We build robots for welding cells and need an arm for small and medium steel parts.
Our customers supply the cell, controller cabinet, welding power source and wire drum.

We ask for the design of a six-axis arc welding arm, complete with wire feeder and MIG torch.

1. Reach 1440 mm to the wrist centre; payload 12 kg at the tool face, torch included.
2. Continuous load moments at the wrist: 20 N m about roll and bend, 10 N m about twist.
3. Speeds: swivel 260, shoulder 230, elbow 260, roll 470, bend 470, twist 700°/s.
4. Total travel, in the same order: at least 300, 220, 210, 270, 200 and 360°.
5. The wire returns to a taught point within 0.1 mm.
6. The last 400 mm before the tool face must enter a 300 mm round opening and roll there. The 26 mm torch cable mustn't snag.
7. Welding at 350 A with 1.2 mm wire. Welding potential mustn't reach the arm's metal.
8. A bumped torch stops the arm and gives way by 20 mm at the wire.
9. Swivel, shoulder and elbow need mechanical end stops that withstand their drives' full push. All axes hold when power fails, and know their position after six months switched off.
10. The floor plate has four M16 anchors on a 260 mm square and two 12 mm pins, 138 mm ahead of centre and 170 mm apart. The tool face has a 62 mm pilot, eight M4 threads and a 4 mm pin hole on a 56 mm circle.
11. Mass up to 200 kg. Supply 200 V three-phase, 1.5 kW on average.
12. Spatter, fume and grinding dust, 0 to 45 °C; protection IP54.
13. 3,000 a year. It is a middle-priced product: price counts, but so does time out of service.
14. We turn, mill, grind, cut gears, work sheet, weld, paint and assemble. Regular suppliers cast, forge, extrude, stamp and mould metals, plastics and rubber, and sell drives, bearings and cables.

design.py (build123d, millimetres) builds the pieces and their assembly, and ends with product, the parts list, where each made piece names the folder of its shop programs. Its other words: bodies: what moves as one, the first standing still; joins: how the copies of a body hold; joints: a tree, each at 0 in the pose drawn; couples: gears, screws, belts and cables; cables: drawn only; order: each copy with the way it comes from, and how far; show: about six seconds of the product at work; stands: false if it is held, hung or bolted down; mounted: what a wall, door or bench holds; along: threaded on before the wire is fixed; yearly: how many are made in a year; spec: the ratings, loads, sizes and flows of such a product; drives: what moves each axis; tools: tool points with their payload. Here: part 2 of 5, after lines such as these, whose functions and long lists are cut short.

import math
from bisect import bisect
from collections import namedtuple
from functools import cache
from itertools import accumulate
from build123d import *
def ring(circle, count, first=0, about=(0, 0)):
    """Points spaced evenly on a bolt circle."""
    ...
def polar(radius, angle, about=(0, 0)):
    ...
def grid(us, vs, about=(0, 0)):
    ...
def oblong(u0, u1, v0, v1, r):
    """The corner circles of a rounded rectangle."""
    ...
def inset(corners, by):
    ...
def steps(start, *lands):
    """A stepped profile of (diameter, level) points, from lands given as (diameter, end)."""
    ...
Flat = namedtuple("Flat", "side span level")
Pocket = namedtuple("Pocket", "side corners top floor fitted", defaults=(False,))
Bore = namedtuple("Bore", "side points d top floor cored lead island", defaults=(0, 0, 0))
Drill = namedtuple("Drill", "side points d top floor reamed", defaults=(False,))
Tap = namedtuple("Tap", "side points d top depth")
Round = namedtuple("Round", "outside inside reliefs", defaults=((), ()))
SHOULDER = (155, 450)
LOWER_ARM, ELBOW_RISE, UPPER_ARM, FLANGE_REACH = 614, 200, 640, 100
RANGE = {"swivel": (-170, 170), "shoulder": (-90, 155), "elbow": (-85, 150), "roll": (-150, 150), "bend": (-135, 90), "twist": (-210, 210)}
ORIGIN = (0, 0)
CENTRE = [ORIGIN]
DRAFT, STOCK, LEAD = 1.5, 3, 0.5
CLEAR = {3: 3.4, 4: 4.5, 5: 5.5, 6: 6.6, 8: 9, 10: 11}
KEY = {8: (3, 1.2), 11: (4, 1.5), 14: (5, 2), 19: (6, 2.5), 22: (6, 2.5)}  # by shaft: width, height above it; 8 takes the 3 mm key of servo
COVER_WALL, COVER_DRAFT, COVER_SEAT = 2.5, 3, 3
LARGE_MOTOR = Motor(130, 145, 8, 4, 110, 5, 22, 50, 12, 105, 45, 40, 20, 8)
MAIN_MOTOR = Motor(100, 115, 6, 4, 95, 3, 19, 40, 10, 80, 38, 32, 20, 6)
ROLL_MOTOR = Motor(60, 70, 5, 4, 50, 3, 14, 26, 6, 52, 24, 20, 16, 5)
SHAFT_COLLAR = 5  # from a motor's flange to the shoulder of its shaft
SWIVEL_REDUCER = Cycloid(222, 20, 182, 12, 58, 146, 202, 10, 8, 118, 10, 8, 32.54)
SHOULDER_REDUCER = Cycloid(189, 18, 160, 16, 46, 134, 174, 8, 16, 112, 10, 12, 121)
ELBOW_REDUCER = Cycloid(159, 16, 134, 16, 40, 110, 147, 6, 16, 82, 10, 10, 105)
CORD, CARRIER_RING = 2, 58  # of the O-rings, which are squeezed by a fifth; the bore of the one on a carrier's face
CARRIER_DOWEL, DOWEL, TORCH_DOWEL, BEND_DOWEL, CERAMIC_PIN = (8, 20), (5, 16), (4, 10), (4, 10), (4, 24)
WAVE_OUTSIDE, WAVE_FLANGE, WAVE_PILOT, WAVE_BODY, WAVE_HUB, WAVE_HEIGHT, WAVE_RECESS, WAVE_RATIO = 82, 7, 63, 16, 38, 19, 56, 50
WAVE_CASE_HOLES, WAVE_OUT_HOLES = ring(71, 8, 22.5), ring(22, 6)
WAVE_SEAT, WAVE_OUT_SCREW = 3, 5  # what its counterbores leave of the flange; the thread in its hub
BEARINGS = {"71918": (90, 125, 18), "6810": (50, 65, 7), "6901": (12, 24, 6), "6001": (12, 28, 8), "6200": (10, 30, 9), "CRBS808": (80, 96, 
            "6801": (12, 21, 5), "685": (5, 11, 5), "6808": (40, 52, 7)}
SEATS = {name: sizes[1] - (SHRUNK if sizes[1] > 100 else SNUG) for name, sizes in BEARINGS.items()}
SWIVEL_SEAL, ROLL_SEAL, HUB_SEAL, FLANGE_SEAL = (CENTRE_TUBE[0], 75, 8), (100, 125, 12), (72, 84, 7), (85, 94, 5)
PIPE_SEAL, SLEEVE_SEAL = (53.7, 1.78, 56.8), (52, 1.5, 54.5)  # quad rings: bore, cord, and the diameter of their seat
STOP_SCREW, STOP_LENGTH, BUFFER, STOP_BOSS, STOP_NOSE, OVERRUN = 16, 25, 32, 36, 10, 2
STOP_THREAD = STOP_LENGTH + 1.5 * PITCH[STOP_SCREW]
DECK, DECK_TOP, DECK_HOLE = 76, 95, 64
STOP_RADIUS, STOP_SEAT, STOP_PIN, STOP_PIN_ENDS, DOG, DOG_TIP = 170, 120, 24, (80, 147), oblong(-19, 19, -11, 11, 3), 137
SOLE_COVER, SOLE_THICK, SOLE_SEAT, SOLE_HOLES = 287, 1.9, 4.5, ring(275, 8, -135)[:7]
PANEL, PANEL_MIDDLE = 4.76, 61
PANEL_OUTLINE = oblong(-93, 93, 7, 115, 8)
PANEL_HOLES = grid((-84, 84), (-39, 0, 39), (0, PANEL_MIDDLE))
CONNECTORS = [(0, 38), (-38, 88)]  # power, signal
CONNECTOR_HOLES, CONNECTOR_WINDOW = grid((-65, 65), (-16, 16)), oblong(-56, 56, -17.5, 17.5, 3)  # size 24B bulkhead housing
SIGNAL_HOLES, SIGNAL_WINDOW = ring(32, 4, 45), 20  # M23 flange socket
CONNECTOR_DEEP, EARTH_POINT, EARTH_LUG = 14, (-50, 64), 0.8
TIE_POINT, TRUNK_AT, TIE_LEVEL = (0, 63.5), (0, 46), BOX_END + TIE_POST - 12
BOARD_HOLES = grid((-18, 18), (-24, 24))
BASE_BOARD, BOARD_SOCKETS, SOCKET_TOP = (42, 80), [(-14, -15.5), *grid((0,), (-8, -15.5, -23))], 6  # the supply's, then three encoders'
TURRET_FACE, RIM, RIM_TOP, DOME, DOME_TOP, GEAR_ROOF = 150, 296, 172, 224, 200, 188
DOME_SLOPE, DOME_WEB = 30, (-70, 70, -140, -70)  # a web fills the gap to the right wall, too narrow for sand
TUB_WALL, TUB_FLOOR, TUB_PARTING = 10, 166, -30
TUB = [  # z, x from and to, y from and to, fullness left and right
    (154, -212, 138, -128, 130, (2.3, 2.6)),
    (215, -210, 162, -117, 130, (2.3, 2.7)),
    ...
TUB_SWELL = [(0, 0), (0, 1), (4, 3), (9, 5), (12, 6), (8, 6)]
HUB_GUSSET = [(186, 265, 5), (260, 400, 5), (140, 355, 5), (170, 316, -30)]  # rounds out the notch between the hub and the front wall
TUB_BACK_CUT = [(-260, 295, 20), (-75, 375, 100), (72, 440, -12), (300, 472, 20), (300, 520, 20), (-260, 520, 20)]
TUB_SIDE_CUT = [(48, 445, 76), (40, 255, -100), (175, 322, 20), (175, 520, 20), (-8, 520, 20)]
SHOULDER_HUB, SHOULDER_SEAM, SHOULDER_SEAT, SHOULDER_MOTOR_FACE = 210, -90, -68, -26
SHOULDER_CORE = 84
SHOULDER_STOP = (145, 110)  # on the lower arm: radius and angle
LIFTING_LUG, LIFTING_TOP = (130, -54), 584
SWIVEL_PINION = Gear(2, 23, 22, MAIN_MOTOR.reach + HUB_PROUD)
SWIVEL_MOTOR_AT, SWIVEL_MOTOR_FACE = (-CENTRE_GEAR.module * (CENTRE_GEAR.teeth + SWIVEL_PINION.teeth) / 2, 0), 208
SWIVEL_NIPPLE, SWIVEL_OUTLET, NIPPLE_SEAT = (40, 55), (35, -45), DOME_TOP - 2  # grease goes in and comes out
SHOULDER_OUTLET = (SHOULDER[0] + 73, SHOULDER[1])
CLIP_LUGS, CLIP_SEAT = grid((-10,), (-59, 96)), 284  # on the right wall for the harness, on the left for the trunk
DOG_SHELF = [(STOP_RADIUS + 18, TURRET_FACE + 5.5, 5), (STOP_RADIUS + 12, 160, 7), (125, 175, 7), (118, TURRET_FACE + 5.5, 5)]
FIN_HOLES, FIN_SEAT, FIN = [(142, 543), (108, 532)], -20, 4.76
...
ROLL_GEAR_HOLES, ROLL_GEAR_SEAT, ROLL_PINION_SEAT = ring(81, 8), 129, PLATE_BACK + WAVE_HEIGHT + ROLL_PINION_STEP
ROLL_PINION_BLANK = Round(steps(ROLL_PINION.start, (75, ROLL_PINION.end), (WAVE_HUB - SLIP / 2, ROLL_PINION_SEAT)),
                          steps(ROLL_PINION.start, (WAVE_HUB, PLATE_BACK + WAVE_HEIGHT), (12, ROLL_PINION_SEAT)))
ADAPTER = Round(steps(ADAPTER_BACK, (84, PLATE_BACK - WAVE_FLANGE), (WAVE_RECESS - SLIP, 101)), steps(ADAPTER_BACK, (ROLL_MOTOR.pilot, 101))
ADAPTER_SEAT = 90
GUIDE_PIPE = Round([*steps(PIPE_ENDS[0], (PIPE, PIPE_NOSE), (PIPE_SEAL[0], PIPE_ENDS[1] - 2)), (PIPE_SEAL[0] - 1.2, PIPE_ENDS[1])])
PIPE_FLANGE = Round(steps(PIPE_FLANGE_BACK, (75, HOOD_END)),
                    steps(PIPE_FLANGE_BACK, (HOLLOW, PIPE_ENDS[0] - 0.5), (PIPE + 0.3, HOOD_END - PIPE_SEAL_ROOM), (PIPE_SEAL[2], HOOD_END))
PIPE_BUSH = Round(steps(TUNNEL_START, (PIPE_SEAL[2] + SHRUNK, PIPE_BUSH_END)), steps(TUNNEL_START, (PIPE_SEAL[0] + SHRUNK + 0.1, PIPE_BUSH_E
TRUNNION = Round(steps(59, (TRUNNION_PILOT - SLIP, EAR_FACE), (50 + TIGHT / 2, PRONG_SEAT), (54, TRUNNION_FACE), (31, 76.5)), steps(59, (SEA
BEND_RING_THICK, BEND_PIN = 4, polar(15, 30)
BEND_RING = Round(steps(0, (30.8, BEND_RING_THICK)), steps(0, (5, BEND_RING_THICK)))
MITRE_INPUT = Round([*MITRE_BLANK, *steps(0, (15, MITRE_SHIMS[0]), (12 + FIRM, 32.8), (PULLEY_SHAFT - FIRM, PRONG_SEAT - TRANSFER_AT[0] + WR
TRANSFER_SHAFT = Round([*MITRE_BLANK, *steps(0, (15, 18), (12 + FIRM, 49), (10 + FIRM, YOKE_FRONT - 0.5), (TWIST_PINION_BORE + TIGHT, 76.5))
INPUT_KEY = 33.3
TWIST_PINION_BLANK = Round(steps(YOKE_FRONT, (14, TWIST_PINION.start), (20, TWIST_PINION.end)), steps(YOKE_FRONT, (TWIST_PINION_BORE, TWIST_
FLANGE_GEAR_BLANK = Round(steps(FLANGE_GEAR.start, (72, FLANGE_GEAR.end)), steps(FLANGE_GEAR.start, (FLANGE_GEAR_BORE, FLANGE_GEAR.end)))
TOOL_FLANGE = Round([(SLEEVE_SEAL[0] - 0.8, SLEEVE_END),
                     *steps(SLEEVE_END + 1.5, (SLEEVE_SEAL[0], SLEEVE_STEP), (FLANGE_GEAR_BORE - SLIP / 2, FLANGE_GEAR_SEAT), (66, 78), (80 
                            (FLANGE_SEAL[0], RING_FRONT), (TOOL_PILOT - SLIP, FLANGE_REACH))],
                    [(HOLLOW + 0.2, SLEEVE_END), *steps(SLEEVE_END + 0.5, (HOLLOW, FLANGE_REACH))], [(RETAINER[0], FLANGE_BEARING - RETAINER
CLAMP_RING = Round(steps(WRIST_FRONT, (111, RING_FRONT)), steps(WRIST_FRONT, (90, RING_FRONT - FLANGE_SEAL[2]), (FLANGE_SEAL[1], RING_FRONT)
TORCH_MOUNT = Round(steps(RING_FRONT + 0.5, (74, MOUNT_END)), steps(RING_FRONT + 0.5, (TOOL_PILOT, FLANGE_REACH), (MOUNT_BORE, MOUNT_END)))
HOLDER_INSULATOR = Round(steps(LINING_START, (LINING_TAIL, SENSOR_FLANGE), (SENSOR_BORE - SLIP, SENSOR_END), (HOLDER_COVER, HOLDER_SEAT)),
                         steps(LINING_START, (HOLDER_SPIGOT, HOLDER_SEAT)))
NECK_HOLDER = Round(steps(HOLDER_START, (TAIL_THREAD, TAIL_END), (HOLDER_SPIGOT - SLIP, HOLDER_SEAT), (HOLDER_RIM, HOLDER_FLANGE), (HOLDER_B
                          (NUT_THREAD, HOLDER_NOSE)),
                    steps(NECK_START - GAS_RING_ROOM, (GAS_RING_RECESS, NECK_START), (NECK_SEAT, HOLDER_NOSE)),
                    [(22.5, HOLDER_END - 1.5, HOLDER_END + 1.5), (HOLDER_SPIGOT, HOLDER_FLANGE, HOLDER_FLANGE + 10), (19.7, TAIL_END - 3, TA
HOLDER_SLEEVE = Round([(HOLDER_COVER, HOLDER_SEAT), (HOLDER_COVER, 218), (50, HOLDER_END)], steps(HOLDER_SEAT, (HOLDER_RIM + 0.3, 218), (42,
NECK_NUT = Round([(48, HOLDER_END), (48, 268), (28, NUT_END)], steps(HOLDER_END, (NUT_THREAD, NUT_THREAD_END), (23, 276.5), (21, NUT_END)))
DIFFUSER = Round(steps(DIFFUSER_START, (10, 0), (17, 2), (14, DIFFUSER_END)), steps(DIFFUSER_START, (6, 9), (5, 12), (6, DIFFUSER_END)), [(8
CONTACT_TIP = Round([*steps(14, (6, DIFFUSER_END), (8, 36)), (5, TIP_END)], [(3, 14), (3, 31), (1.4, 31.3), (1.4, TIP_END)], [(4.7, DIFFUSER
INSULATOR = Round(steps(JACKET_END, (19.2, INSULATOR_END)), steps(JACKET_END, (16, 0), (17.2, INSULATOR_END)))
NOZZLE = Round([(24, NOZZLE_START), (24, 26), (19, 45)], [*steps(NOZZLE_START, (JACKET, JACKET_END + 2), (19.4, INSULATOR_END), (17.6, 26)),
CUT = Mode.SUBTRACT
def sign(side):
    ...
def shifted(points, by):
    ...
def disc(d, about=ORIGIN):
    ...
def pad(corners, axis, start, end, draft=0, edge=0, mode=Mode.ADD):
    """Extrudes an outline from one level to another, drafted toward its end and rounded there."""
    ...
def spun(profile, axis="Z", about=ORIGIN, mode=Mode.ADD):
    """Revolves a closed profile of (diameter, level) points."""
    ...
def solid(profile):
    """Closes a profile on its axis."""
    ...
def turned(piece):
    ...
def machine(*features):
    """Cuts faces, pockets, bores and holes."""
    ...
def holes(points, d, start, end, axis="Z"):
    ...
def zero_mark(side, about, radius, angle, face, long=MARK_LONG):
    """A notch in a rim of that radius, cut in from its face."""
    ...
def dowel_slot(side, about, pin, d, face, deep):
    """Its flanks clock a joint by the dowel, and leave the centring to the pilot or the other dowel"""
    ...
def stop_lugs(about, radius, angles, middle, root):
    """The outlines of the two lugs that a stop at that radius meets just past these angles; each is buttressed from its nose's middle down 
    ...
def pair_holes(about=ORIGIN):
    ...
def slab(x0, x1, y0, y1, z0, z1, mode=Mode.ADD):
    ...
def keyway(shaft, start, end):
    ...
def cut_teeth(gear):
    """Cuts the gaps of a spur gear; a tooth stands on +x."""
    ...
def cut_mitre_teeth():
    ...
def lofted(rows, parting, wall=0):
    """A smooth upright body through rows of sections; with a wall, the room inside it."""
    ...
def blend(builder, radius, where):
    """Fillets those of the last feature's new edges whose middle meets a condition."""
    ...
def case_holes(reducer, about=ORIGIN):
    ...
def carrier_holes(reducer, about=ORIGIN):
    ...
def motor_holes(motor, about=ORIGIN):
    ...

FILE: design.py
def reducer_seat(reducer, about, hub, seam, seat):
    """The stepped seat of a cycloidal reducer's case, in the right side of a hub."""
    (u, v), reach = about, hub / 2 + 2
    return [
        Bore("-Y", [about], 2 * reach, seam - STOCK, seam, reducer.outside - 8),
        Bore("-Y", [about], reducer.outside + 3, seam, seat, reducer.pilot - 8),
        Bore("-Y", [about], reducer.pilot, seat, seat + reducer.spigot + 1, reducer.pilot - 12, 2 * LEAD),
        Tap("-Y", case_holes(reducer, (u, v)), reducer.case_screw, seat, 19 if reducer.case_screw == 8 else 16),
    ]


def grease_outlet(point, motor_face, reducer, seat):
    """A screw closes it; it is open while grease is pumped in from the arm's side"""
    return [Tap("+Y", [point], 6, motor_face, 11), Drill("+Y", [point], 4, motor_face, seat + reducer.spigot)]


def reducer_hollow(reducer, about, seam, seat):
    """The same seat as cast."""
    pad(disc(reducer.outside - 3, about), "Y", seam - STOCK, seat - STOCK, 2 * DRAFT, mode=CUT)
    pad(disc(reducer.pilot - 2 * STOCK, about), "Y", seat - STOCK, seat + reducer.spigot + 3, 2 * DRAFT, mode=CUT)


TURRET_UNDER = [
    Bore("-Z", CENTRE, RIM + 2, TURRET_FACE - STOCK, TURRET_FACE, 166),
    Bore("-Z", CENTRE, SWIVEL_REDUCER.pilot, TURRET_FACE, TURRET_FACE + SWIVEL_REDUCER.spigot + 2, 166, 2 * LEAD),
    Bore("-Z", CENTRE, SWIVEL_SEAL[1], GEAR_ROOF, GEAR_ROOF + SWIVEL_SEAL[2], DECK_HOLE, LEAD),
    Tap("-Z", case_holes(SWIVEL_REDUCER), 10, TURRET_FACE, 18),
    zero_mark("-Z", ORIGIN, RIM / 2, 90, TURRET_FACE),
]
TURRET_ABOVE = [
    Pocket("+Z", shifted(oblong(-56, 56, -56, 56, 10), SWIVEL_MOTOR_AT), SWIVEL_MOTOR_FACE + STOCK, SWIVEL_MOTOR_FACE),
    Bore("+Z", [SWIVEL_MOTOR_AT], MAIN_MOTOR.pilot, SWIVEL_MOTOR_FACE, SWIVEL_MOTOR_FACE - 4, 58, LEAD),
    Bore("+Z", [SWIVEL_NIPPLE, SWIVEL_OUTLET], 20, DOME_TOP, NIPPLE_SEAT),
    Bore("+Z", CLIP_LUGS, 30, CLIP_SEAT + STOCK, CLIP_SEAT),
    Tap("+Z", motor_holes(MAIN_MOTOR, SWIVEL_MOTOR_AT), 6, SWIVEL_MOTOR_FACE, 12),
    Tap("+Z", [SWIVEL_NIPPLE, SWIVEL_OUTLET], 6, NIPPLE_SEAT, 14),
]
TUB_DRAINS = Drill("+Z", grid((-170,), (-40, 40)), 9, TUB_FLOOR, TURRET_FACE)
LIFTING_SEAT = Bore("+Z", [LIFTING_LUG], 36, LIFTING_TOP + STOCK, LIFTING_TOP)
LIFTING_TAP = Tap("+Z", [LIFTING_LUG], 12, LIFTING_TOP, 20)  # for a DIN 580 eye bolt
CLIP_TAPS = Tap("+Z", CLIP_LUGS, 6, CLIP_SEAT, 11)
TURRET_RIGHT = [
    *reducer_seat(SHOULDER_REDUCER, SHOULDER, SHOULDER_HUB, SHOULDER_SEAM, SHOULDER_SEAT),
    zero_mark("-Y", SHOULDER, SHOULDER_HUB / 2 - 1.5, ARM_HUBS[0].mark, SHOULDER_SEAM),
]
SHOULDER_LUGS = stop_lugs(SHOULDER, SHOULDER_STOP[0], [SHOULDER_STOP[1] - end for end in RANGE["shoulder"]], SHOULDER_STOP[0] - 4, SHOULDER_HUB / 2 + 8)
TURRET_LEFT = [
    Bore("+Y", FIN_HOLES, 24, FIN_SEAT + STOCK, FIN_SEAT),
    Bore("+Y", [SHOULDER], 170, SHOULDER_MOTOR_FACE + STOCK, SHOULDER_MOTOR_FACE, 100),
    Bore("+Y", [SHOULDER], LARGE_MOTOR.pilot, SHOULDER_MOTOR_FACE, SHOULDER_MOTOR_FACE - 7, 100, LEAD),
    Tap("+Y", motor_holes(LARGE_MOTOR, SHOULDER), 8, SHOULDER_MOTOR_FACE, 15),
    Tap("+Y", FIN_HOLES, 6, FIN_SEAT, 11),
    *grease_outlet(SHOULDER_OUTLET, SHOULDER_MOTOR_FACE, SHOULDER_REDUCER, SHOULDER_SEAT),
]


@cache
def turret_bosses():
    """The gear room's dome and the shoulder's hub, which stand both inside and outside the tub."""
    with BuildPart() as bosses:
        spun(solid([(RIM - 0.6, TURRET_FACE - STOCK), (RIM, TUB[0][0] + 4), (RIM - 0.8, RIM_TOP - 1), (DOME - 2, RIM_TOP + 1)]))
        fillet([e for e in bosses.edges().filter_by(GeomType.CIRCLE) if abs((e @ 0).Z - RIM_TOP + 1) < 0.1], 8)
        pad(disc(DOME), "Z", RIM_TOP - 4, DOME_TOP, DOME_SLOPE, 10)
        pad(shifted(oblong(-54, 54, -54, 54, 13), SWIVEL_MOTOR_AT), "Z", TUB_FLOOR - 4, SWIVEL_MOTOR_FACE + STOCK, DRAFT)
        pad(disc(SHOULDER_HUB, SHOULDER), "Y", TUB_PARTING, SHOULDER_SEAM - STOCK, DRAFT)
        pad(disc(SHOULDER_HUB, SHOULDER), "Y", TUB_PARTING, SHOULDER_MOTOR_FACE + STOCK, DRAFT, 4)
    return bosses.part


@cache
def turret_skin():
    """Above its underside, all of it draws sideways from the parting."""
    lean = math.tan(math.radians(DRAFT))
    with BuildPart() as skin:
        add(lofted(TUB, TUB_PARTING))
        for reach in (-170, 170):
            pad(inset(TUB_BACK_CUT, -abs(reach) * lean), "Y", TUB_PARTING + reach, TUB_PARTING, DRAFT, mode=CUT)
        pad(TUB_SIDE_CUT, "X", -300, 300, mode=CUT)
        for lug in SHOULDER_LUGS:
            pad(inset(lug, (SHOULDER_SEAM - TUB_PARTING) * lean), "Y", TUB_PARTING, SHOULDER_SEAM + 0.3, DRAFT, 1)
        add(turret_bosses())
        pad(DOG_SHELF, "Y", TUB_PARTING, -TUB_PARTING, DRAFT, 2)
        pad(shifted(DOG, (STOP_RADIUS, 0)), "Z", TURRET_FACE + 4, DOG_TIP, DRAFT, 2)
        pad(oblong(LIFTING_LUG[0] - 17, LIFTING_LUG[0] + 17, 536, LIFTING_TOP + 2.5, 5), "Y", TUB_PARTING, LIFTING_LUG[1] - 17, DRAFT, 3)
        for point in FIN_HOLES:
            pad(disc(16, point), "Y", TUB_PARTING, FIN_SEAT + STOCK, DRAFT)
        reducer_hollow(SHOULDER_REDUCER, SHOULDER, SHOULDER_SEAM, SHOULDER_SEAT)
    return skin.part


def tub_inside():
    rows = [(z, x0, x1 - front, y0 + right, *rest) for (z, x0, x1, y0, *rest), (front, right) in zip(TUB, TUB_SWELL)]
    return lofted(rows, TUB_PARTING, TUB_WALL)


@cache
def tub_room():
    with BuildPart() as room:
        add(tub_inside())
        split(bisect_by=Plane.XY.offset(TUB_FLOOR))
        add(turret_bosses(), mode=CUT)
        pad(oblong(*DOME_WEB, 15), "Z", TUB_FLOOR, GEAR_ROOF, DOME_SLOPE, mode=CUT)
        for end in (SHOULDER_SEAM, SHOULDER_MOTOR_FACE + STOCK):
            pad(HUB_GUSSET, "Y", TUB_PARTING, end, DRAFT, mode=CUT)
        for (x, y), hand in zip(CLIP_LUGS, (-1, 1)):
            pad(oblong(x - 12, x + 12, CLIP_SEAT - 20, CLIP_SEAT + STOCK, 5), "Y", y + hand * 30, y - hand * 11, DRAFT, 3, CUT)
    return room.part


@cache
def gear_room():
    """The room of the centre gear and its pinion"""
    with BuildPart() as room:
        pad(disc(174), "Z", TURRET_FACE - STOCK, GEAR_ROOF, DRAFT, 3)
        pad(disc(DECK_HOLE + 3), "Z", GEAR_ROOF, DOME_TOP, DRAFT)
        pad(disc(60, SWIVEL_MOTOR_AT), "Z", TURRET_FACE + 8, SWIVEL_MOTOR_FACE + STOCK, DRAFT)
    return room.part


@cache
def hub_room():
    with BuildPart() as room:
        spun(solid(steps(SHOULDER_SEAT + SHOULDER_REDUCER.spigot + 3, (SHOULDER_CORE, SHOULDER_MOTOR_FACE - 14), (104, SHOULDER_MOTOR_FACE + STOCK))), "Y", SHOULDER)
    return room.part


@cache
def turret_casting():
    with BuildPart() as turret:
        add(turret_skin())
        for room in (tub_room(), gear_room(), hub_room()):
            add(room, mode=CUT)
    return turret.part


def make_turret():
    with BuildPart() as turret:
        add(turret_casting())
        machine(*TURRET_UNDER, *TURRET_ABOVE, *TURRET_RIGHT, *TURRET_LEFT, TUB_DRAINS, LIFTING_SEAT, LIFTING_TAP, CLIP_TAPS)
    return turret.part


# ================================================================ lower arm
def clamp_holes(about=ORIGIN):
    return ring(CLAMP_SPAN, 2, 0, about)


def carrier_pin(reducer, about=ORIGIN):
    return polar(reducer.carrier / 2 - 8, 180 / reducer.out_count, about)


def carrier_seat(hub):
    """The skirt over a reducer's case, and the seat of its carrier with an O-ring round the grease pocket."""
    reducer, rim = hub.reducer, hub.seam - SEAM_GAP
    face = hub.seat - reducer.height
    return [
        Bore("+Y", [hub.at], hub.d + 4, rim + STOCK, rim, reducer.outside - 8),
        Bore("+Y", [hub.at], reducer.carrier, face + STOCK, face, 0, LEAD),
        Bore("+Y", [hub.at], CARRIER_RING + 2 * CORD, face, face - 0.8 * CORD, 40),
        Drill("+Y", carrier_holes(reducer, hub.at), CLEAR[reducer.out_screw], face, hub.web - STOCK),
        dowel_slot("+Y", hub.at, carrier_pin(reducer, hub.at), CARRIER_DOWEL[0], face, 10),
        zero_mark("+Y", hub.at, hub.d / 2 - 1, hub.mark, rim),
    ]


ARM_INSIDE = [feature for hub in ARM_HUBS for feature in carrier_seat(hub)]
ARM_STOP_SEATS = [
    *[Bore("+Y", [point], STOP_BOSS + 4, seat + STOCK, seat) for point, seat in ARM_STOPS],
    *[Tap("+Y", [point], STOP_SCREW, seat, STOP_THREAD) for point, seat in ARM_STOPS],
]
ARM_OUTSIDE = [
    *[Flat("-Y", (u - 56, u + 56, v - 16, v + 16), CLAMP_SEAT) for u, v in ARM_CLAMPS],
    *[Bore("-Y", [hub.at], hub.reducer.out_circle + PRESSURE_WIDE + 1, hub.web - STOCK, hub.web, island=hub.reducer.out_circle - PRESSURE_WIDE - 2) for hub in ARM_HUBS],
    Tap("-Y", [point for clamp in ARM_CLAMPS for point in clamp_holes(clamp)], 6, CLAMP_SEAT, 11),
]
ARM_GREASE_TAPS = [Tap("-Y", [hub.at], 6, hub.web - 2, hub.seat - hub.reducer.height - hub.web) for hub in ARM_HUBS]


@cache
def arm_skin():
    with BuildPart() as skin:
        add(lofted(SHANK, ARM_PARTING))
        for hub in ARM_HUBS:
            rim = hub.seam - SEAM_GAP + STOCK
            pad(disc(hub.d, hub.at), "Y", ARM_PARTING, rim, DRAFT)
            pad(disc(hub.d, hub.at), "Y", ARM_PARTING, hub.back, DRAFT, 12)
            pad(disc(hub.reducer.outside + 5, hub.at), "Y", rim, hub.seat - hub.reducer.height + STOCK, 2 * DRAFT, 4, CUT)
            pad(disc(44, hub.at), "Y", hub.seat - hub.reducer.height + STOCK, hub.seat - hub.reducer.height - 5, 10, 2, CUT)  # grease pocket
            pad([(*hub.at, hub.d / 2 - 22), hub.tip], "Y", hub.back - 18, hub.web - 2, 14, 5, CUT)
        for clamp in ARM_CLAMPS:
            pad([(*point, 10) for point in clamp_holes(clamp)], "Y", ARM_PARTING, CLAMP_SEAT - 2, DRAFT)
        for point, seat in ARM_STOPS:
            pad(disc(STOP_BOSS, point), "Y", seat - 14, seat + STOCK, 2 * DRAFT)
    return skin.part


def arm_window(point):
    wide, long = ARM_WINDOW
    return [(*end, wide / 2) for end in ring(long - wide, 2, 90, point)]


@cache
def arm_room():
    with BuildPart() as room:
        add(lofted([(*row, y1 - ARM_SWELL, fullness) for *row, y1, fullness in SHANK], ARM_PARTING - 2 - ARM_SWELL, ARM_WALL))
        slab(-150, 150, -200, 0, *SHANK_ROOM, Mode.INTERSECT)
        for hub in ARM_HUBS:
            pad(inset([hub.tip], -ARM_WALL), "Y", hub.back - 18, hub.web + ARM_WALL, 10, 6, CUT)
        for clamp in ARM_CLAMPS:
            holes(clamp_holes(clamp), 20, CLAMP_SEAT, CLAMP_SEAT + 21, "Y")
        for hub, (point, seat) in zip(reversed(ARM_HUBS), ARM_STOPS):
            pad([(*point, STOP_BOSS / 2 - 2), (point[0], hub.at[1], STOP_BOSS / 2 - 2)], "Y", seat, seat - STOP_THREAD - 12, mode=CUT)
        for point in ARM_WINDOWS:
            pad(arm_window(point), "Y", ARM_PARTING, -45, DRAFT)
    return room.part


def make_lower_arm():
    with BuildPart() as arm:
        add(arm_skin())
        add(arm_room(), mode=CUT)
        machine(*ARM_INSIDE, *ARM_OUTSIDE, *ARM_STOP_SEATS, *ARM_GREASE_TAPS)
    return arm.part


# ================================================================ elbow housing
ROLL_SEAT, ROLL_SHOULDER = SEATS["71918"], BEARINGS["71918"][1] - 11
ELBOW_RIGHT = [
    Flat("-Y", (120, 242, 126, 274), LID_SEAT),
    *reducer_seat(ELBOW_REDUCER, ORIGIN, ELBOW_HUB, ELBOW_SEAM, ELBOW_SEAT),
    Bore("-Y", shifted(BOARD_HOLES, ELBOW_BOARD), 14, POST_TOP - 2, POST_TOP),
    Tap("-Y", LID_HOLES, 4, LID_SEAT, 11),
    Tap("-Y", [CELL_CLIP], 6, LID_SEAT, 10),
    Tap("-Y", shifted(BOARD_HOLES, ELBOW_BOARD), 3, POST_TOP, 7.5),
    zero_mark("-Y", ORIGIN, ELBOW_HUB / 2 - 1.5, ARM_HUBS[1].mark, ELBOW_SEAM),
]
ELBOW_LEFT = [
    Pocket("+Y", oblong(20, 114, 38, 116, 10), WEB_LEFT, BRACKET_SEAT),
    Bore("+Y", CENTRE, 138, STOCK, 0, 86),
    Bore("+Y", CENTRE, MAIN_MOTOR.pilot, 0, -5, 86, LEAD),
    Tap("+Y", motor_holes(MAIN_MOTOR), 6, 0, 14),
    Tap("+Y", BRACKET_HOLES, 8, BRACKET_SEAT, 18),
    *grease_outlet(ELBOW_OUTLET, 0, ELBOW_REDUCER, ELBOW_SEAT),
]
ELBOW_BEHIND = [
    Pocket("-X", inset(HEAD_OUTLINE, -1), HEAD_BACK - STOCK, HEAD_BACK),
    Bore("-X", [ROLL_AT], BEARINGS["71918"][1] + 1.5, HEAD_BACK, REAR_BEARING - 1, ROLL_SHOULDER),
    Bore("-X", [ROLL_AT], ROLL_SEAT, REAR_BEARING - 1, REAR_BEARING + BEARINGS["71918"][2], ROLL_SHOULDER),
    Bore("-X", [ROLL_DRIVE_AT], 80, HEAD_BACK, REAR_BEARING),
    Bore("-X", [ROLL_DRIVE_AT], WAVE_HUB + 2, REAR_BEARING, REAR_BEARING + 6),
    Drill("-X", [LEAD_WAY], 12, HEAD_BACK, 168),
    Drill("-X", PLATE_DOWELS, 5, HEAD_BACK, HEAD_BACK + 10, True),
    Tap("-X", PLATE_HOLES, 5, HEAD_BACK, 12),
]
ELBOW_AHEAD = [
    Flat("+X", (-72, 72, 128, 272), NOSE_END),
    Bore("+X", [ROLL_AT], ROLL_SEAT, NOSE_END, FRONT_BEARING, ROLL_SHOULDER, 2 * LEAD),
    zero_mark("+X", ROLL_AT, NOSE / 2 + 0.5, 90, NOSE_END),
]
ELBOW_ABOVE = [
    Flat("+Z", (120, 230, -98, -16), TOP_CLAMP_SEAT),
    Tap("+Z", [*clamp_holes(TOP_CLAMP), ROLL_NIPPLE, ROLL_OUTLET], 6, TOP_CLAMP_SEAT, 12),
    Drill("+Z", [ROLL_NIPPLE], 4, TOP_CLAMP_SEAT, 250),
    Drill("+Z", [ROLL_OUTLET], 4, TOP_CLAMP_SEAT, 238),
]
ELBOW_LUGS = stop_lugs(ORIGIN, ELBOW_STOP[0], [ELBOW_STOP[1] - end for end in RANGE["elbow"]], ELBOW_STOP[0] - 9, ELBOW_HUB / 2 - 14)


@cache
def elbow_skin():
    with BuildPart() as skin:
        pad(WEB_OUTLINE, "Y", 0, WEB_RIGHT, DRAFT, 6)
        pad(WEB_OUTLINE, "Y", 0, WEB_LEFT, DRAFT, 6)
        pad([(-238, -200, 400)], "Y", WEB_LEFT + 1, 1, 20, mode=CUT)  # the web falls away to the motor's face
        pad(disc(ELBOW_HUB), "Y", 0, ELBOW_SEAM - STOCK, DRAFT)
        pad(disc(ELBOW_HUB), "Y", 0, STOCK, 20)
        for lug in ELBOW_LUGS:
            pad(inset(lug, -1.3), "Y", 0, ELBOW_SEAM + SEAM_GAP, DRAFT, 2)
        pad(HEAD_OUTLINE, "X", HEAD_BACK - STOCK, HEAD_FRONT, 0, 14)
        spun(solid([(NOSE + 8, 220), (NOSE, NOSE_END + STOCK)]), "X", ROLL_AT)
        pad(inset(LID_OUTLINE, -1.5), "Y", -90, LID_SEAT - STOCK, DRAFT)
        pad([(*point, 10) for point in clamp_holes(TOP_CLAMP)], "Z", 265, TOP_CLAMP_SEAT + 2)
        for point in (ROLL_NIPPLE, ROLL_OUTLET):
            pad(disc(18, point), "Z", 265, TOP_CLAMP_SEAT + 2)
        reducer_hollow(ELBOW_REDUCER, ORIGIN, ELBOW_SEAM, ELBOW_SEAT)
        pad(disc(88), "Y", ELBOW_SEAT, 0, DRAFT, mode=CUT)
        pad(disc(88), "Y", STOCK, 0, 10, mode=CUT)
        pad(WEB_POCKET, "Y", WEB_RIGHT, WEB_FLOOR, DRAFT, 4, CUT)
        pad(LID_ROOM, "Y", LID_SEAT - STOCK, LID_ROOM_FLOOR, DRAFT, 4, CUT)
        for point in shifted(BOARD_HOLES, ELBOW_BOARD):
            pad(disc(11, point), "Y", LID_ROOM_FLOOR, POST_TOP - 2, 2)
    return skin.part


def make_elbow_housing():
    with BuildPart() as housing:
        add(elbow_skin())
        holes([ROLL_AT], ROLL_SHOULDER, HEAD_BACK - STOCK, NOSE_END + STOCK, "X")
        machine(*ELBOW_RIGHT, *ELBOW_LEFT, *ELBOW_BEHIND, *ELBOW_AHEAD, *ELBOW_ABOVE)
    return housing.part


# ================================================================ fork
def prong(side, motor_at, bore):
    """The cover's face, the motor plate's seat, the wrist's bore and the way of the motor's leads on one side."""
    s = sign(side)
    return [
        Flat(side, (FORK_ROOT, UPPER_ARM + 60, -60, 92), s * PRONG_RIM),
        Pocket(side, shifted(oblong(-26.5, 26.5, -47, 23, 6.5), motor_at), s * PRONG_RIM, s * PRONG_SEAT),
        Bore(side, [WRIST_AT], WAVE_OUTSIDE + 3, s * PRONG_RIM, s * PRONG_SEAT, 56),
        Bore(side, [WRIST_AT], bore, s * PRONG_SEAT, s * (SLOT_HALF - 1), 56, LEAD),
        Bore(side, [PRONG_LEAD_WAY], 28, s * (PRONG_FLOOR + 1), s * (SLOT_HALF - 2)),
        Tap(side, COVER_HOLES, 4, s * PRONG_RIM, 9),
        Tap(side, pair_holes(PRONG_PAIR), 3, s * PRONG_FLOOR, 8.5),
    ]


FORK_RIGHT = [
    *prong("-Y", BEND_MOTOR_AT, WAVE_PILOT),
    Tap("-Y", [*shifted(MOTOR_PLATE_SLOTS, BEND_MOTOR_AT), *shifted(WAVE_CASE_HOLES, WRIST_AT)], 4, -PRONG_SEAT, 11),
    zero_mark("-Y", WRIST_AT, FORK_OUTLINE[0][2] - 1, 0, -PRONG_RIM, PRONG_RIM - SLOT_HALF),
]
FORK_LEFT = [*prong("+Y", TWIST_MOTOR_AT, SEATS["6810"]), Tap("+Y", shifted(MOTOR_PLATE_SLOTS, TWIST_MOTOR_AT), 4, PRONG_SEAT, 11)]
FORK_BEHIND = [
    Flat("-X", (-70, 70, -70, 70), FORK_ROOT),
    Bore("-X", CENTRE, ROOT_PILOT, FORK_ROOT, FORK_ROOT + 5, 76, LEAD),
    Bore("-X", CENTRE, 55, TUNNEL_START, PIPE_ENDS[1] + 1.5, TUNNEL),
    Bore("-X", CENTRE, PIPE_SEAL[2], TUNNEL_START, PIPE_BUSH_END + PIPE_SEAL_ROOM, 55, LEAD),
    Tap("-X", ROOT_HOLES, 6, FORK_ROOT, 13),
]

@cache
def fork_room():
    """The motors' room, round the torch cable's tunnel"""
    with BuildPart() as room:
        pad(inset(FORK_OUTLINE, FORK_WALL), "Y", 1 - SLOT_HALF, SLOT_HALF - 1)
        spun(solid([(118, ROOT_WALL_END), (84, 345)]), "X")
        slab(ROOT_WALL_END, 466, -100, 100, -100, 100, Mode.INTERSECT)
        pad(inset(SLOT, -FORK_WALL), "Z", -100, 100, mode=CUT)
        spun(solid([(TUNNEL_OUTSIDE, TUNNEL_START), (TUNNEL_OUTSIDE, 400), (TUNNEL + 36, 440)]), "X", mode=CUT)
        spun(solid([*steps(FORK_ROOT - STOCK, (76, ROOT_WALL_END + 1), (TUNNEL, 404)), (TUNNEL + 26, 444)]), "X")
        pad(MOTOR_WINDOW, "Y", -PRONG_SEAT - 3, PRONG_SEAT + 3)
    return room.part


@cache
def fork_skin():
    with BuildPart() as belt_room:
        pad(inset(FORK_OUTLINE, FORK_WALL + 1), "Y", PRONG_RIM + STOCK, PRONG_FLOOR, 2 * DRAFT)
        for point in COVER_HOLES:
            pad(disc(COVER_BOSS, point), "Y", PRONG_FLOOR, PRONG_RIM + STOCK, DRAFT, mode=CUT)
        pad(disc(WAVE_OUTSIDE, WRIST_AT), "Y", PRONG_FLOOR, PRONG_SEAT + 2, 10, mode=CUT)
        pad(oblong(270, 400, 5, 95, 8), "Y", PRONG_FLOOR, PRONG_SEAT + 2, 10, mode=CUT)
    with BuildPart() as fork:
        pad(FORK_OUTLINE, "Y", 0, PRONG_RIM + STOCK, FORK_DRAFT)
        pad(SLOT, "Z", -100, 100, mode=CUT)
        blend(fork, 6, lambda p: p.Y > 1)
        add(belt_room.part, mode=CUT)
        pad(disc(58, WRIST_AT), "Y", PRONG_RIM, SLOT_HALF - 1, DRAFT, mode=CUT)
        mirror(about=Plane.XZ)
        spun(solid([*steps(FORK_ROOT - STOCK, (NECK, ROOT_WALL_END)), (80, 385)]), "X")
    return fork.part


def make_fork():
    with BuildPart() as fork:
        add(fork_skin())
        add(fork_room(), mode=CUT)
        machine(*FORK_RIGHT, *FORK_LEFT, *FORK_BEHIND)
    return fork.part


# ================================================================ wrist body
BEND_FACE, BEND_SCREW_SEAT = WAVE_HEIGHT - PRONG_SEAT, -45
YOKE_AHEAD = [
    Flat("+X", (-68, 68, -60, 60), YOKE_FRONT),
    Bore("+X", CENTRE, SLEEVE_SEAL[0] + 0.5, YOKE_FRONT, YOKE_BACK - 0.5, YOKE_CORE, 0.3),
    Bore("+X", [TRANSFER_AT], SEATS["6200"], YOKE_FRONT, TRANSFER_BEARINGS[1], 0, 0.3),
    Bore("+X", [TRANSFER_AT], SEATS["6001"], TRANSFER_BEARINGS[1], 4),
    Drill("+X", YOKE_DOWELS, 5, YOKE_FRONT, YOKE_FRONT - 10, True),
    Tap("+X", YOKE_HOLES, 5, YOKE_FRONT, 16),
]
YOKE_RIGHT = [
    Flat("-Y", (-48, 64, -60, 60), -EAR_FACE),
    Bore("-Y", CENTRE, WAVE_PILOT + 3, -EAR_FACE, BEND_FACE - 2),
    Bore("-Y", CENTRE, WAVE_HUB, BEND_FACE - 2, BEND_FACE, 0, LEAD),
    Drill("-Y", WAVE_OUT_HOLES, CLEAR[WAVE_OUT_SCREW], BEND_FACE, BEND_SCREW_SEAT + 1),
    Drill("-Y", [BEND_PIN], BEND_DOWEL[0], BEND_FACE, BEND_FACE + 6, True),
]
YOKE_LEFT = [
    Flat("+Y", (-48, 64, -60, 60), EAR_FACE),
    Bore("+Y", CENTRE, TRUNNION_PILOT, EAR_FACE, EAR_INSIDE - 2, 0, LEAD),
    Bore("+Y", CENTRE, 31, 2 - EAR_INSIDE, BEND_SCREW_SEAT),
    Tap("+Y", TRUNNION_HOLES, 4, EAR_FACE, 9.5),
]


def grease_ports(point, face, floor):
    """Grease goes in at the top and comes out below; a set screw closes each"""
    return [f for side in ("+Z", "-Z") for f in (Tap(side, [point], 6, sign(side) * face, 8.5), Drill(side, [point], 4, sign(side) * face, sign(side) * floor))]


MITRE_PORTS, GEAR_PORTS = grease_ports((0, TRANSFER_AT[0]), EAR_OUTLINE[0][2], 14), grease_ports((70, -20), 56, 30)


@cache
def yoke_casting():
    with BuildPart() as yoke:
        pad(EAR_OUTLINE, "Y", EAR_FACE + 2, EAR_INSIDE, 0, 5)
        mirror(about=Plane.XZ)
        pad(oblong(-EAR_FACE - 1.6, EAR_FACE + 1.6, -56, 56, 30), "X", YOKE_FRONT + 2, YOKE_BACK, 0, 5)
        pad(EAR_PAD, "Z", EAR_PAD_TOP - 8, EAR_PAD_TOP, 2 * DRAFT, 1)
        holes(CENTRE, YOKE_CORE, YOKE_BACK - 1, YOKE_FRONT + 2, "X")
    return yoke.part


def make_wrist_body():
    with BuildPart() as yoke:
        add(yoke_casting())
        machine(*YOKE_AHEAD, *YOKE_RIGHT, *YOKE_LEFT, *MITRE_PORTS)
        holes(CENTRE, SLEEVE_SEAL[2], *SLEEVE_GROOVE, "X")
    return yoke.part


# ================================================================ die-cast covers: the rim lies on z = 0
Cover = namedtuple("Cover", "corners depth edge screws windows", defaults=((),))


def flipped(points):
    """The same outline seen from its other side."""
    return [(u, -v, *rest) for u, v, *rest in reversed(points)]


RIGHT_COVER = Cover(COVER_OUTLINE, PRONG_COVER, 9, COVER_HOLES)
LEFT_COVER = Cover(flipped(COVER_OUTLINE), PRONG_COVER, 9, flipped(COVER_HOLES))
SIDE_LID = Cover(LID_OUTLINE, LID_DEPTH, 14, LID_HOLES)
HOOD = Cover(flipped(HEAD_OUTLINE), PLATE_BACK - HOOD_END, 13, flipped(HOOD_HOLES),
             [flipped(w) for w in (disc(56, ROLL_AT), shifted(HOOD_WINDOW, ROLL_DRIVE_AT))])
HOOD_TAPS = Tap("+Z", flipped(shifted(PIPE_HOLES, ROLL_AT)), 4, HOOD.depth, 10)


def cover_outside(cover):
    """What the cavity forms: the crown, the screws' wells and the windows."""
    with BuildPart() as outside:
        pad(cover.corners, "Z", 0, cover.depth, COVER_DRAFT, cover.edge)
        flare = 2 * cover.depth * math.tan(math.radians(COVER_DRAFT))
        for point in cover.screws:
            spun(solid([(4.6, 0), (5, COVER_SEAT), (8, COVER_SEAT), (8 + flare, cover.depth + COVER_SEAT)]), about=point, mode=CUT)
        for window in cover.windows:
            pad(window, "Z", cover.depth, cover.depth - COVER_WALL, 5, mode=CUT)
    return outside.part


def cover_room(cover):
    """What the core forms."""
    with BuildPart() as room:
        top = cover.depth - COVER_WALL
        pad(inset(cover.corners, COVER_WALL), "Z", 0, top, COVER_DRAFT, cover.edge - COVER_WALL)
        flare = 2 * cover.depth * math.tan(math.radians(COVER_DRAFT))
        for point in cover.screws:
            spun(solid([(12.5, 0), (12.5 + flare, cover.depth)]), about=point, mode=CUT)
        if cover is HOOD:
            for point in HOOD_TAPS.points:
                spun(solid([(8, top - 5), (9, top)]), about=point, mode=CUT)
            u, r = LEAD_WAY[0], HOOD_NOTCH / 2
            pad([(u, 14, r), (u, -14, r + 2)], "Y", -138, -120)  # the harness comes in from below
            pad(shifted(GROMMET_NOTCH, (-GROMMET_AT[1], 0)), "X", GROMMET_AT[0] - 6, GROMMET_AT[0] + 6)
            split(bisect_by=Plane.XY)
    return room.part


def make_cover(cover):
    with BuildPart() as shell:
        add(cover_outside(cover))
        add(cover_room(cover), mode=CUT)
    return shell.part


def make_right_cover():
    return make_cover(RIGHT_COVER)


def make_left_cover():
    return make_cover(LEFT_COVER)


def make_side_lid():
    return make_cover(SIDE_LID)


def make_elbow_hood():
    with BuildPart() as hood:
        add(make_cover(HOOD))
        machine(HOOD_TAPS)
    return hood.part


def make_motor_boot():
    """A rubber collar that shuts the hood's window round the roll motor; its flange bears at z = 0"""
    with BuildPart() as boot:
        pad(inset(HOOD_WINDOW, -3), "Z", 0, -BOOT_FLANGE, DRAFT)
        pad(inset(HOOD_WINDOW, -BOOT_SQUEEZE), "Z", 0, BOOT_DEEP, 5)
        motor_frame(ROLL_MOTOR, -BOOT_FLANGE, BOOT_DEEP, BOOT_STRETCH, CUT)
        motor_frame(ROLL_MOTOR, -BOOT_FLANGE, BOOT_DEEP - BOOT_LIP, 2 * BOOT_SQUEEZE, CUT)
    return boot.part


# ================================================================ milled pieces
PLATE_AHEAD = [
    Bore("+X", [ROLL_AT], HUB_SEAL[0] + 4, HEAD_BACK, PLATE_BACK - 0.5, 64),
    Bore("+X", [ROLL_DRIVE_AT], WAVE_PILOT, HEAD_BACK, PLATE_BACK - 0.5, 54),
    Bore("+X", [LEAD_WAY], 12, HEAD_BACK, PLATE_BACK - 0.5),
    Bore("+X", [ROLL_AT], HUB_SEAL[1], HEAD_BACK, HEAD_BACK - HUB_SEAL[2], HUB_SEAL[0] + 4, LEAD),
    Drill("+X", PLATE_HOLES, CLEAR[5], HEAD_BACK, PLATE_BACK + 4),
    Drill("+X", [PLATE_DOWELS[1]], 5.02, HEAD_BACK, HEAD_BACK - 8, True),
    dowel_slot("+X", PLATE_DOWELS[1], PLATE_DOWELS[0], DOWEL[0], HEAD_BACK, 8),
]
PLATE_SEAT = PLATE_BACK + 6
PLATE_BEHIND = [
    Bore("-X", PLATE_HOLES, 9.5, PLATE_BACK, PLATE_SEAT),
    Tap("-X", [*shifted(WAVE_CASE_HOLES, ROLL_DRIVE_AT), *HOOD_HOLES], 4, PLATE_BACK, 11),
    Tap("-X", [ELBOW_CLIP], 6, PLATE_BACK, 10),
    Tap("-X", [point for pair in HOOD_PAIRS.values() for point in pair_holes(pair)], 3, PLATE_BACK, 7.5),
]


def make_drive_plate():
    """Closes the roll gears' case and carries their reducer"""
    with BuildPart() as plate:
        pad(HEAD_OUTLINE, "X", PLATE_BACK, HEAD_BACK)
        machine(*PLATE_AHEAD, *PLATE_BEHIND)
    return plate.part


WRIST_SCREW_SEAT = YOKE_FRONT + 20
WRIST_BEHIND = [
    Bore("-X", CENTRE, 76, YOKE_FRONT, WRIST_FRONT + 1),
    Bore("-X", [TRANSFER_AT], 24, YOKE_FRONT, TWIST_PINION.end + 0.8),
    Drill("-X", YOKE_HOLES, CLEAR[5], YOKE_FRONT, WRIST_FRONT + 0.5),
    Drill("-X", YOKE_DOWELS, 5.02, YOKE_FRONT, YOKE_FRONT + 8, True),
    zero_mark("-X", ORIGIN, EAR_FACE, 180, YOKE_FRONT),
]
WRIST_AHEAD = [
    Bore("+X", CENTRE, 91, HEAD_FACE, FLANGE_BEARING - 4, 76),
    Bore("+X", CENTRE, SEATS["CRBS808"], HEAD_FACE, FLANGE_BEARING, 91, LEAD),
    Bore("+X", YOKE_HOLES, 9.5, HEAD_FACE, WRIST_SCREW_SEAT),
    Tap("+X", RING_HOLES, 3, HEAD_FACE, 7),
]


def make_wrist_head():
    with BuildPart() as head:
        pad(WRIST_OUTLINE, "X", YOKE_FRONT, HEAD_FACE)
        machine(*WRIST_BEHIND, *WRIST_AHEAD, *GEAR_PORTS)
    return head.part


# ================================================================ turned pieces and gears
ROOT_SEAT = FORK_ROOT - 5.5
ROLL_SHAFT_BEHIND = [
    Tap("-Z", ROLL_GEAR_HOLES, 4, ROLL_SHAFT.outside[0][1], 12),
    Bore("-Z", ROOT_HOLES, 11, NOSE_END + SEAM_GAP, ROOT_SEAT),
]
ROLL_SHAFT_AHEAD = [Drill("+Z", ROOT_HOLES, CLEAR[6], FORK_ROOT, NOSE_END + 3), zero_mark("+Z", ORIGIN, 66, 90, FORK_ROOT, FORK_ROOT - NOSE_END - 1)]
ROLL_GEAR_DRILLING = [Drill("-Z", ROLL_GEAR_HOLES, CLEAR[4], ROLL_GEAR.start, 140), Bore("-Z", ROLL_GEAR_HOLES, 7.5, ROLL_GEAR.start, ROLL_GEAR_SEAT)]
ROLL_PINION_DRILLING = [Drill("+Z", WAVE_OUT_HOLES, CLEAR[WAVE_OUT_SCREW], ROLL_PINION_SEAT, ROLL_PINION.start + 1.5)]
ADAPTER_DRILLING = [
    Drill("-Z", WAVE_CASE_HOLES, CLEAR[4], ADAPTER_BACK, 99.5),
    Bore("-Z", WAVE_CASE_HOLES, 7.5, ADAPTER_BACK, ADAPTER_SEAT),
    Tap("-Z", motor_holes(ROLL_MOTOR), 5, ADAPTER_BACK, 9.5),
]
PIPE_DRILLING = [Drill("-Z", PIPE_HOLES, CLEAR[4], PIPE_FLANGE_BACK, HOOD_END + 0.5)]
PIPE_KEY_TAP = Tap("+Y", [(0, PIPE_KEY_AT)], 3, PIPE_FLANGE.outside[0][0] / 2, 13)
PIPE_KEY_HOLE = Drill("+Y", PIPE_KEY_TAP.points, CLEAR[3], PIPE / 2, PIPE / 2 - 2 * PIPE_WALL)
TRUNNION_DRILLING = [Drill("+Z", TRUNNION_HOLES, CLEAR[4], TRUNNION_FACE, EAR_FACE - 1)]
BEND_RING_DRILLING = [Drill("+Z", WAVE_OUT_HOLES, CLEAR[WAVE_OUT_SCREW], BEND_RING_THICK, -0.5)]
TWIST_MARKS = [Drill("+Z", [(0, radius)], 2, RING_FRONT, RING_FRONT - 0.5) for radius in (40, 49.5)]  # the twist's zero, on the flange and on the ring
FLANGE_DRILLING = [Tap("+Z", TOOL_HOLES, 4, FLANGE_REACH, 9.5), Drill("+Z", [TOOL_PIN], TORCH_DOWEL[0] + 0.01, FLANGE_REACH, FLANGE_REACH - 7, True), TWIST_MARKS[0]]
FLANGE_BEHIND = [Tap("-Z", FLANGE_GEAR_HOLES, 3, FLANGE_GEAR_SEAT, 6)]
FLANGE_GEAR_DRILLING = [Drill("-Z", FLANGE_GEAR_HOLES, CLEAR[3], FLANGE_GEAR.start, FLANGE_GEAR.end + 0.5)]
RING_DRILLING = [Drill("+Z", RING_HOLES, CLEAR[3], RING_FRONT, WRIST_FRONT - 0.5), TWIST_MARKS[1]]
MOUNT_DRILLING = [
    Bore("+Z", TOOL_HOLES, 8, MOUNT_END, MOUNT_SEAT),
    Tap("+Z", SENSOR_HOLES, 4, MOUNT_END, 12),
    dowel_slot("+Z", ORIGIN, SENSOR_PIN, TORCH_DOWEL[0], MOUNT_END, 6),
]
MOUNT_BEHIND = [Drill("-Z", TOOL_HOLES, CLEAR[4], FLANGE_REACH, MOUNT_SEAT + 1), Drill("-Z", [TOOL_PIN], TORCH_DOWEL[0], FLANGE_REACH, FLANGE_REACH + 6, True)]
LINING_DRILLING = [Drill("+Z", HOLDER_HOLES, HOLDER_BUSH + 0.1, HOLDER_SEAT, SENSOR_END - 0.5), Drill("+Z", [HOLDER_PIN], CERAMIC_PIN[0] + 0.1, HOLDER_SEAT, SENSOR_END - 0.5)]
HOLDER_DRILLING = [Drill("-Z", HOLDER_HOLES, HOLDER_BUSH + 0.1, HOLDER_SEAT, HOLDER_FLANGE + 0.5), Drill("-Z", [HOLDER_PIN], CERAMIC_PIN[0], HOLDER_SEAT, HOLDER_FLANGE + 2, True)]
HOLDER_WAY = Drill("-Z", CENTRE, GAS_WAY, HOLDER_START, NECK_START)
GAS_RECESSES = [Bore(side, CENTRE, GAS_RING_RECESS, face, face - sign(side) * GAS_RING_ROOM) for side, face in (("-Z", HOLDER_START), ("+Z", NECK_START))]
PINCH_DRILLING = [Bore("+X", PINCH_HOLES, 9, HOLDER_BODY / 2, PINCH_SEAT), Drill("+X", PINCH_HOLES, CLEAR[5], PINCH_SEAT, 0), Tap("+X", PINCH_HOLES, 5, 0, HOLDER_BODY / 2)]
NECK_SCREW_TAP = Tap("-X", [(0, NECK_SCREW_AT)], 6, -HOLDER_BODY / 2, 13)
DIMPLE_PILOT = Drill("-X", NECK_SCREW_TAP.points, 2, -NECK_TUBE / 2, 1.4 - NECK_TUBE / 2)
INPUT_TAP = Tap("+Z", CENTRE, 4, MITRE_INPUT.outside[-1][1], 9)
PULLER_TAP = Tap("+Z", CENTRE, 8, STOP_PIN_ENDS[1], 10)
GAS_HOLES = [Drill(side, [(0, 6)], 2, 7, -8) for side in ("+X", "+Y")]


def make_round(piece, *features):
    with BuildPart() as part:
        turned(piece)
        machine(*features)
    return part.part


def make_gear(piece, gear, *features, keyed=False):
    with BuildPart() as wheel:
        turned(piece)
        machine(*features)
        if keyed:
            keyway(piece.inside[0][0], piece.inside[0][1], piece.inside[-1][1])
        cut_teeth(gear)
    return wheel.part


def keyseat():
    """It runs out at the shaft's end."""
    width, length = SHAFT_KEY
    return Pocket("+X", [(0, INPUT_KEY + width / 2 + end, width / 2) for end in (0, length)], PULLEY_SHAFT / 2, PULLEY_SHAFT / 2 + KEY[PULLEY_SHAFT][1] - width)


def make_mitre_shaft(piece, *features):
    with BuildPart() as shaft:
        turned(piece)
        machine(*features)
        cut_mitre_teeth()
    return shaft.part


def make_swivel_pinion():
    return make_gear(SWIVEL_PINION_BLANK, SWIVEL_PINION, keyed=True)


def make_stop_pin():
    return make_round(SWIVEL_STOP_PIN, PULLER_TAP)


def make_roll_shaft():
    return make_round(ROLL_SHAFT, *ROLL_SHAFT_BEHIND, *ROLL_SHAFT_AHEAD)


def make_roll_gear():
    """Its hub closes the back-to-back bearing pair, over a shim that is picked for 1.5 kN of preload."""
    return make_gear(ROLL_GEAR_BLANK, ROLL_GEAR, *ROLL_GEAR_DRILLING)


def make_roll_pinion():
    return make_gear(ROLL_PINION_BLANK, ROLL_PINION, *ROLL_PINION_DRILLING)


def make_motor_adapter():
    return make_round(ADAPTER, *ADAPTER_DRILLING)


def make_guide_pipe():
    """Its turned nose runs in the bush and the seal of the fork's tunnel."""
    with BuildPart() as pipe:
        spun(solid(GUIDE_PIPE.outside))
        holes(CENTRE, PIPE - 2 * PIPE_WALL, *PIPE_ENDS)
        machine(PIPE_KEY_HOLE)
    return pipe.part


def make_pipe_bush():
    return make_round(PIPE_BUSH)


def make_pipe_flange():
    return make_round(PIPE_FLANGE, *PIPE_DRILLING, PIPE_KEY_TAP)


def make_trunnion():
    return make_round(TRUNNION, *TRUNNION_DRILLING)


def make_bend_ring():
    return make_round(BEND_RING, *BEND_RING_DRILLING)


def make_mitre_input():
    return make_mitre_shaft(MITRE_INPUT, keyseat(), INPUT_TAP)


def make_transfer_shaft():
    return make_mitre_shaft(TRANSFER_SHAFT)


def make_twist_pinion():
    return make_gear(TWIST_PINION_BLANK, TWIST_PINION)


def make_twist_gear():
    return make_gear(FLANGE_GEAR_BLANK, FLANGE_GEAR, *FLANGE_GEAR_DRILLING)


def make_tool_flange():
    return make_round(TOOL_FLANGE, *FLANGE_DRILLING, *FLANGE_BEHIND)


def make_clamp_ring():
    return make_round(CLAMP_RING, *RING_DRILLING)


def pulley_outside(teeth):
    return round(2 * (pitch_radius(teeth) - BELT_SINK), 1)


def pulley_blank(teeth):
    outside, bore = pulley_outside(teeth), PULLEY_BORES[teeth]
    return Round(steps(SHAFT_COLLAR, (2 * bore - 1, PULLEY_FLANGE), (round(outside) + 5, PULLEY_TEETH), (outside, PULLEY_END)), steps(SHAFT_COLLAR, (bore, PULLEY_END)))


def groove_flank(teeth, hand):
    """One flank of the groove on +x: where the tip's round leaves the rim, where it meets the hollow, and the hollow's bottom."""
    rim = pulley_outside(teeth) / 2
    root, tip, apart = rim - GROOVE_DEPTH + GROOVE / 2, rim - TOOTH_TIP, GROOVE / 2 + TOOTH_TIP
    angle = hand * math.degrees(math.acos((root**2 + tip**2 - apart**2) / (2 * root * tip)))
    outward = (Vector(polar(tip, angle)) - (root, 0)).normalized()
    return Vector(polar(rim, angle)), Vector(root, 0) + outward * (GROOVE / 2), Vector(rim - GROOVE_DEPTH, 0)


def make_pulley(teeth):
    with BuildSketch(mode=Mode.PRIVATE) as groove:
        (crest, flank, bottom), (far_crest, far_flank, _) = (groove_flank(teeth, hand) for hand in (1, -1))
        with BuildLine():
            RadiusArc(crest, flank, TOOTH_TIP)
            ThreePointArc(flank, bottom, far_flank)
            RadiusArc(far_flank, far_crest, TOOTH_TIP)
            Polyline(far_crest, far_crest * 1.1, crest * 1.1, crest)
        make_face()
    with BuildPart() as pulley:
        turned(pulley_blank(teeth))
        keyway(PULLEY_BORES[teeth], SHAFT_COLLAR, PULLEY_END)
        with BuildSketch(Plane.XY.offset(PULLEY_TEETH)):
            with PolarLocations(0, teeth):
                add(groove.sketch)
        extrude(amount=PULLEY_END, mode=CUT)
    return pulley.part


def make_motor_pulley():
    return make_pulley(SMALL_PULLEY)


def make_wrist_pulley():
    return make_pulley(LARGE_PULLEY)


# ================================================================ torch
def make_torch_mount():
    return make_round(TORCH_MOUNT, *MOUNT_DRILLING, *MOUNT_BEHIND)


def make_holder_insulator():
    return make_round(HOLDER_INSULATOR, *LINING_DRILLING)


def make_neck_holder():
    with BuildPart() as holder:
        turned(NECK_HOLDER)
        machine(HOLDER_WAY, GAS_RECESSES[0], *HOLDER_DRILLING, *PINCH_DRILLING, NECK_SCREW_TAP)
        slab(-HOLDER_BODY, HOLDER_BODY, -HOLDER_BODY, 0, CROSS_CUT, CROSS_CUT + SLIT, CUT)
        pad(SLIT_PATH, "X", -SLIT / 2, SLIT / 2, mode=CUT)
    return holder.part


SLEEVE_WINDOW = Pocket("+X", [(PINCH_HOLES[1][0], 230, 4.5), (*PINCH_HOLES[1], 4.5)], HOLDER_COVER / 2, 12)  # a key reaches the live screws, a finger doesn't
KEY_WAY_IN = Drill("-X", NECK_SCREW_TAP.points, 7, -HOLDER_COVER / 2, -18)


def make_holder_sleeve():
    return make_round(HOLDER_SLEEVE, SLEEVE_WINDOW, KEY_WAY_IN)


NUT_MILLING = [Pocket("+Z", shifted(oblong(-8, 8, -24, 24, 7), (hand * (NUT_FLATS[0] / 2 + 8), 0)), NUT_END, NUT_FLATS[1]) for hand in (-1, 1)]


def make_neck_nut():
    return make_round(NECK_NUT, *NUT_MILLING)


def make_neck_tube(outside, bore, start, end):
    """One of the neck's three layers, which are nested straight, then bent as one, which crimps them together."""
    with BuildPart() as layer:
        with BuildLine():
            first = Line((0, 0, start), (0, 0, NECK_START + NECK_FIRST))
            last = Line((NECK_END * up(-NECK_LAST)).position, (NECK_END * up(end)).position)
            TangentArc(first @ 1, last @ 0, tangent=first % 1)
        with BuildSketch(Plane.XY.offset(start)):
            Circle(outside / 2)
            Circle(bore / 2, mode=CUT)
        sweep()
    return layer.part


def make_torch_neck():
    """The core, which carries current and gas."""
    with BuildPart() as neck:
        add(make_neck_tube(NECK_TUBE, NECK_TUBE - 2 * NECK_WALL, NECK_START, 0))
        with Locations(NECK_END):
            Cylinder(5, 2 * NECK_TAP, mode=CUT)
        machine(DIMPLE_PILOT)
        spun(solid([(0, (NECK_DIMPLE - NECK_TUBE) / 2), (NECK_DIMPLE + 2, -NECK_TUBE / 2 - 1)]), "X", *DIMPLE_PILOT.points, CUT)
    return neck.part


def make_neck_sleeving():
    return make_neck_tube(JACKET - 2 * JACKET_WALL, NECK_TUBE, HOLDER_NOSE + 0.5, JACKET_END)


def make_neck_jacket():
    """It carries the nozzle and takes its heat."""
    return make_neck_tube(JACKET, JACKET - 2 * JACKET_WALL, JACKET_START, JACKET_END)

def make_gas_diffuser():
    return make_round(DIFFUSER, *GAS_HOLES)


def make_contact_tip():
    return make_round(CONTACT_TIP)


def make_nozzle_insulator():
    return make_round(INSULATOR)


def make_gas_nozzle():
    return make_round(NOZZLE)


# ================================================================ sheet metal
def bent(plane, points, thickness, radius, width):
    """A strip that is bent along its middle line."""
    with BuildSketch(plane, mode=Mode.PRIVATE) as profile:
        with BuildLine():
            FilletPolyline(*points, radius=radius + thickness / 2)
        trace(line_width=thickness)
    extrude(profile.sketch, width, dir=plane.z_dir)


PANEL_WINDOWS = [shifted(CONNECTOR_WINDOW, CONNECTORS[0]), disc(SIGNAL_WINDOW, CONNECTORS[1])]
PANEL_TAPS = [
    Tap("+Z", shifted(CONNECTOR_HOLES, CONNECTORS[0]), 4, PANEL, 7),
    Tap("+Z", shifted([(v, u) for u, v in BOARD_HOLES], BASE_BOARD), 3, PANEL, 7),
    Tap("+Z", [EARTH_POINT, TIE_POINT], 4, PANEL, 7),
    Tap("+Z", shifted(SIGNAL_HOLES, CONNECTORS[1]), 3, PANEL, 7),
]


def make_connector_panel():
    with BuildPart() as panel:
        pad(PANEL_OUTLINE, "Z", 0, PANEL)
        for window in PANEL_WINDOWS:
            pad(window, "Z", 0, PANEL, mode=CUT)
        holes(PANEL_HOLES, CLEAR[5], 0, PANEL)
        machine(*PANEL_TAPS)
    return panel.part


def make_sole_cover():
    """Shuts the base's room from below"""
    with BuildPart() as cover:
        pad(disc(SOLE_COVER), "Z", 0, SOLE_THICK)
        holes(SOLE_HOLES, CLEAR[4], 0, SOLE_THICK)
    return cover.part


def pressure_ring_cuts(reducer):
    return [*[disc(CLEAR[reducer.out_screw], point) for point in carrier_holes(reducer)], disc(reducer.out_circle - PRESSURE_WIDE)]


def make_pressure_ring(reducer):
    with BuildPart() as plate:
        pad(disc(reducer.out_circle + PRESSURE_WIDE), "Z", 0, PRESSURE_RING)
        for cut in pressure_ring_cuts(reducer):
            pad(cut, "Z", 0, PRESSURE_RING, mode=CUT)
    return plate.part


def make_shoulder_ring():
    return make_pressure_ring(SHOULDER_REDUCER)


def make_elbow_ring():
    return make_pressure_ring(ELBOW_REDUCER)
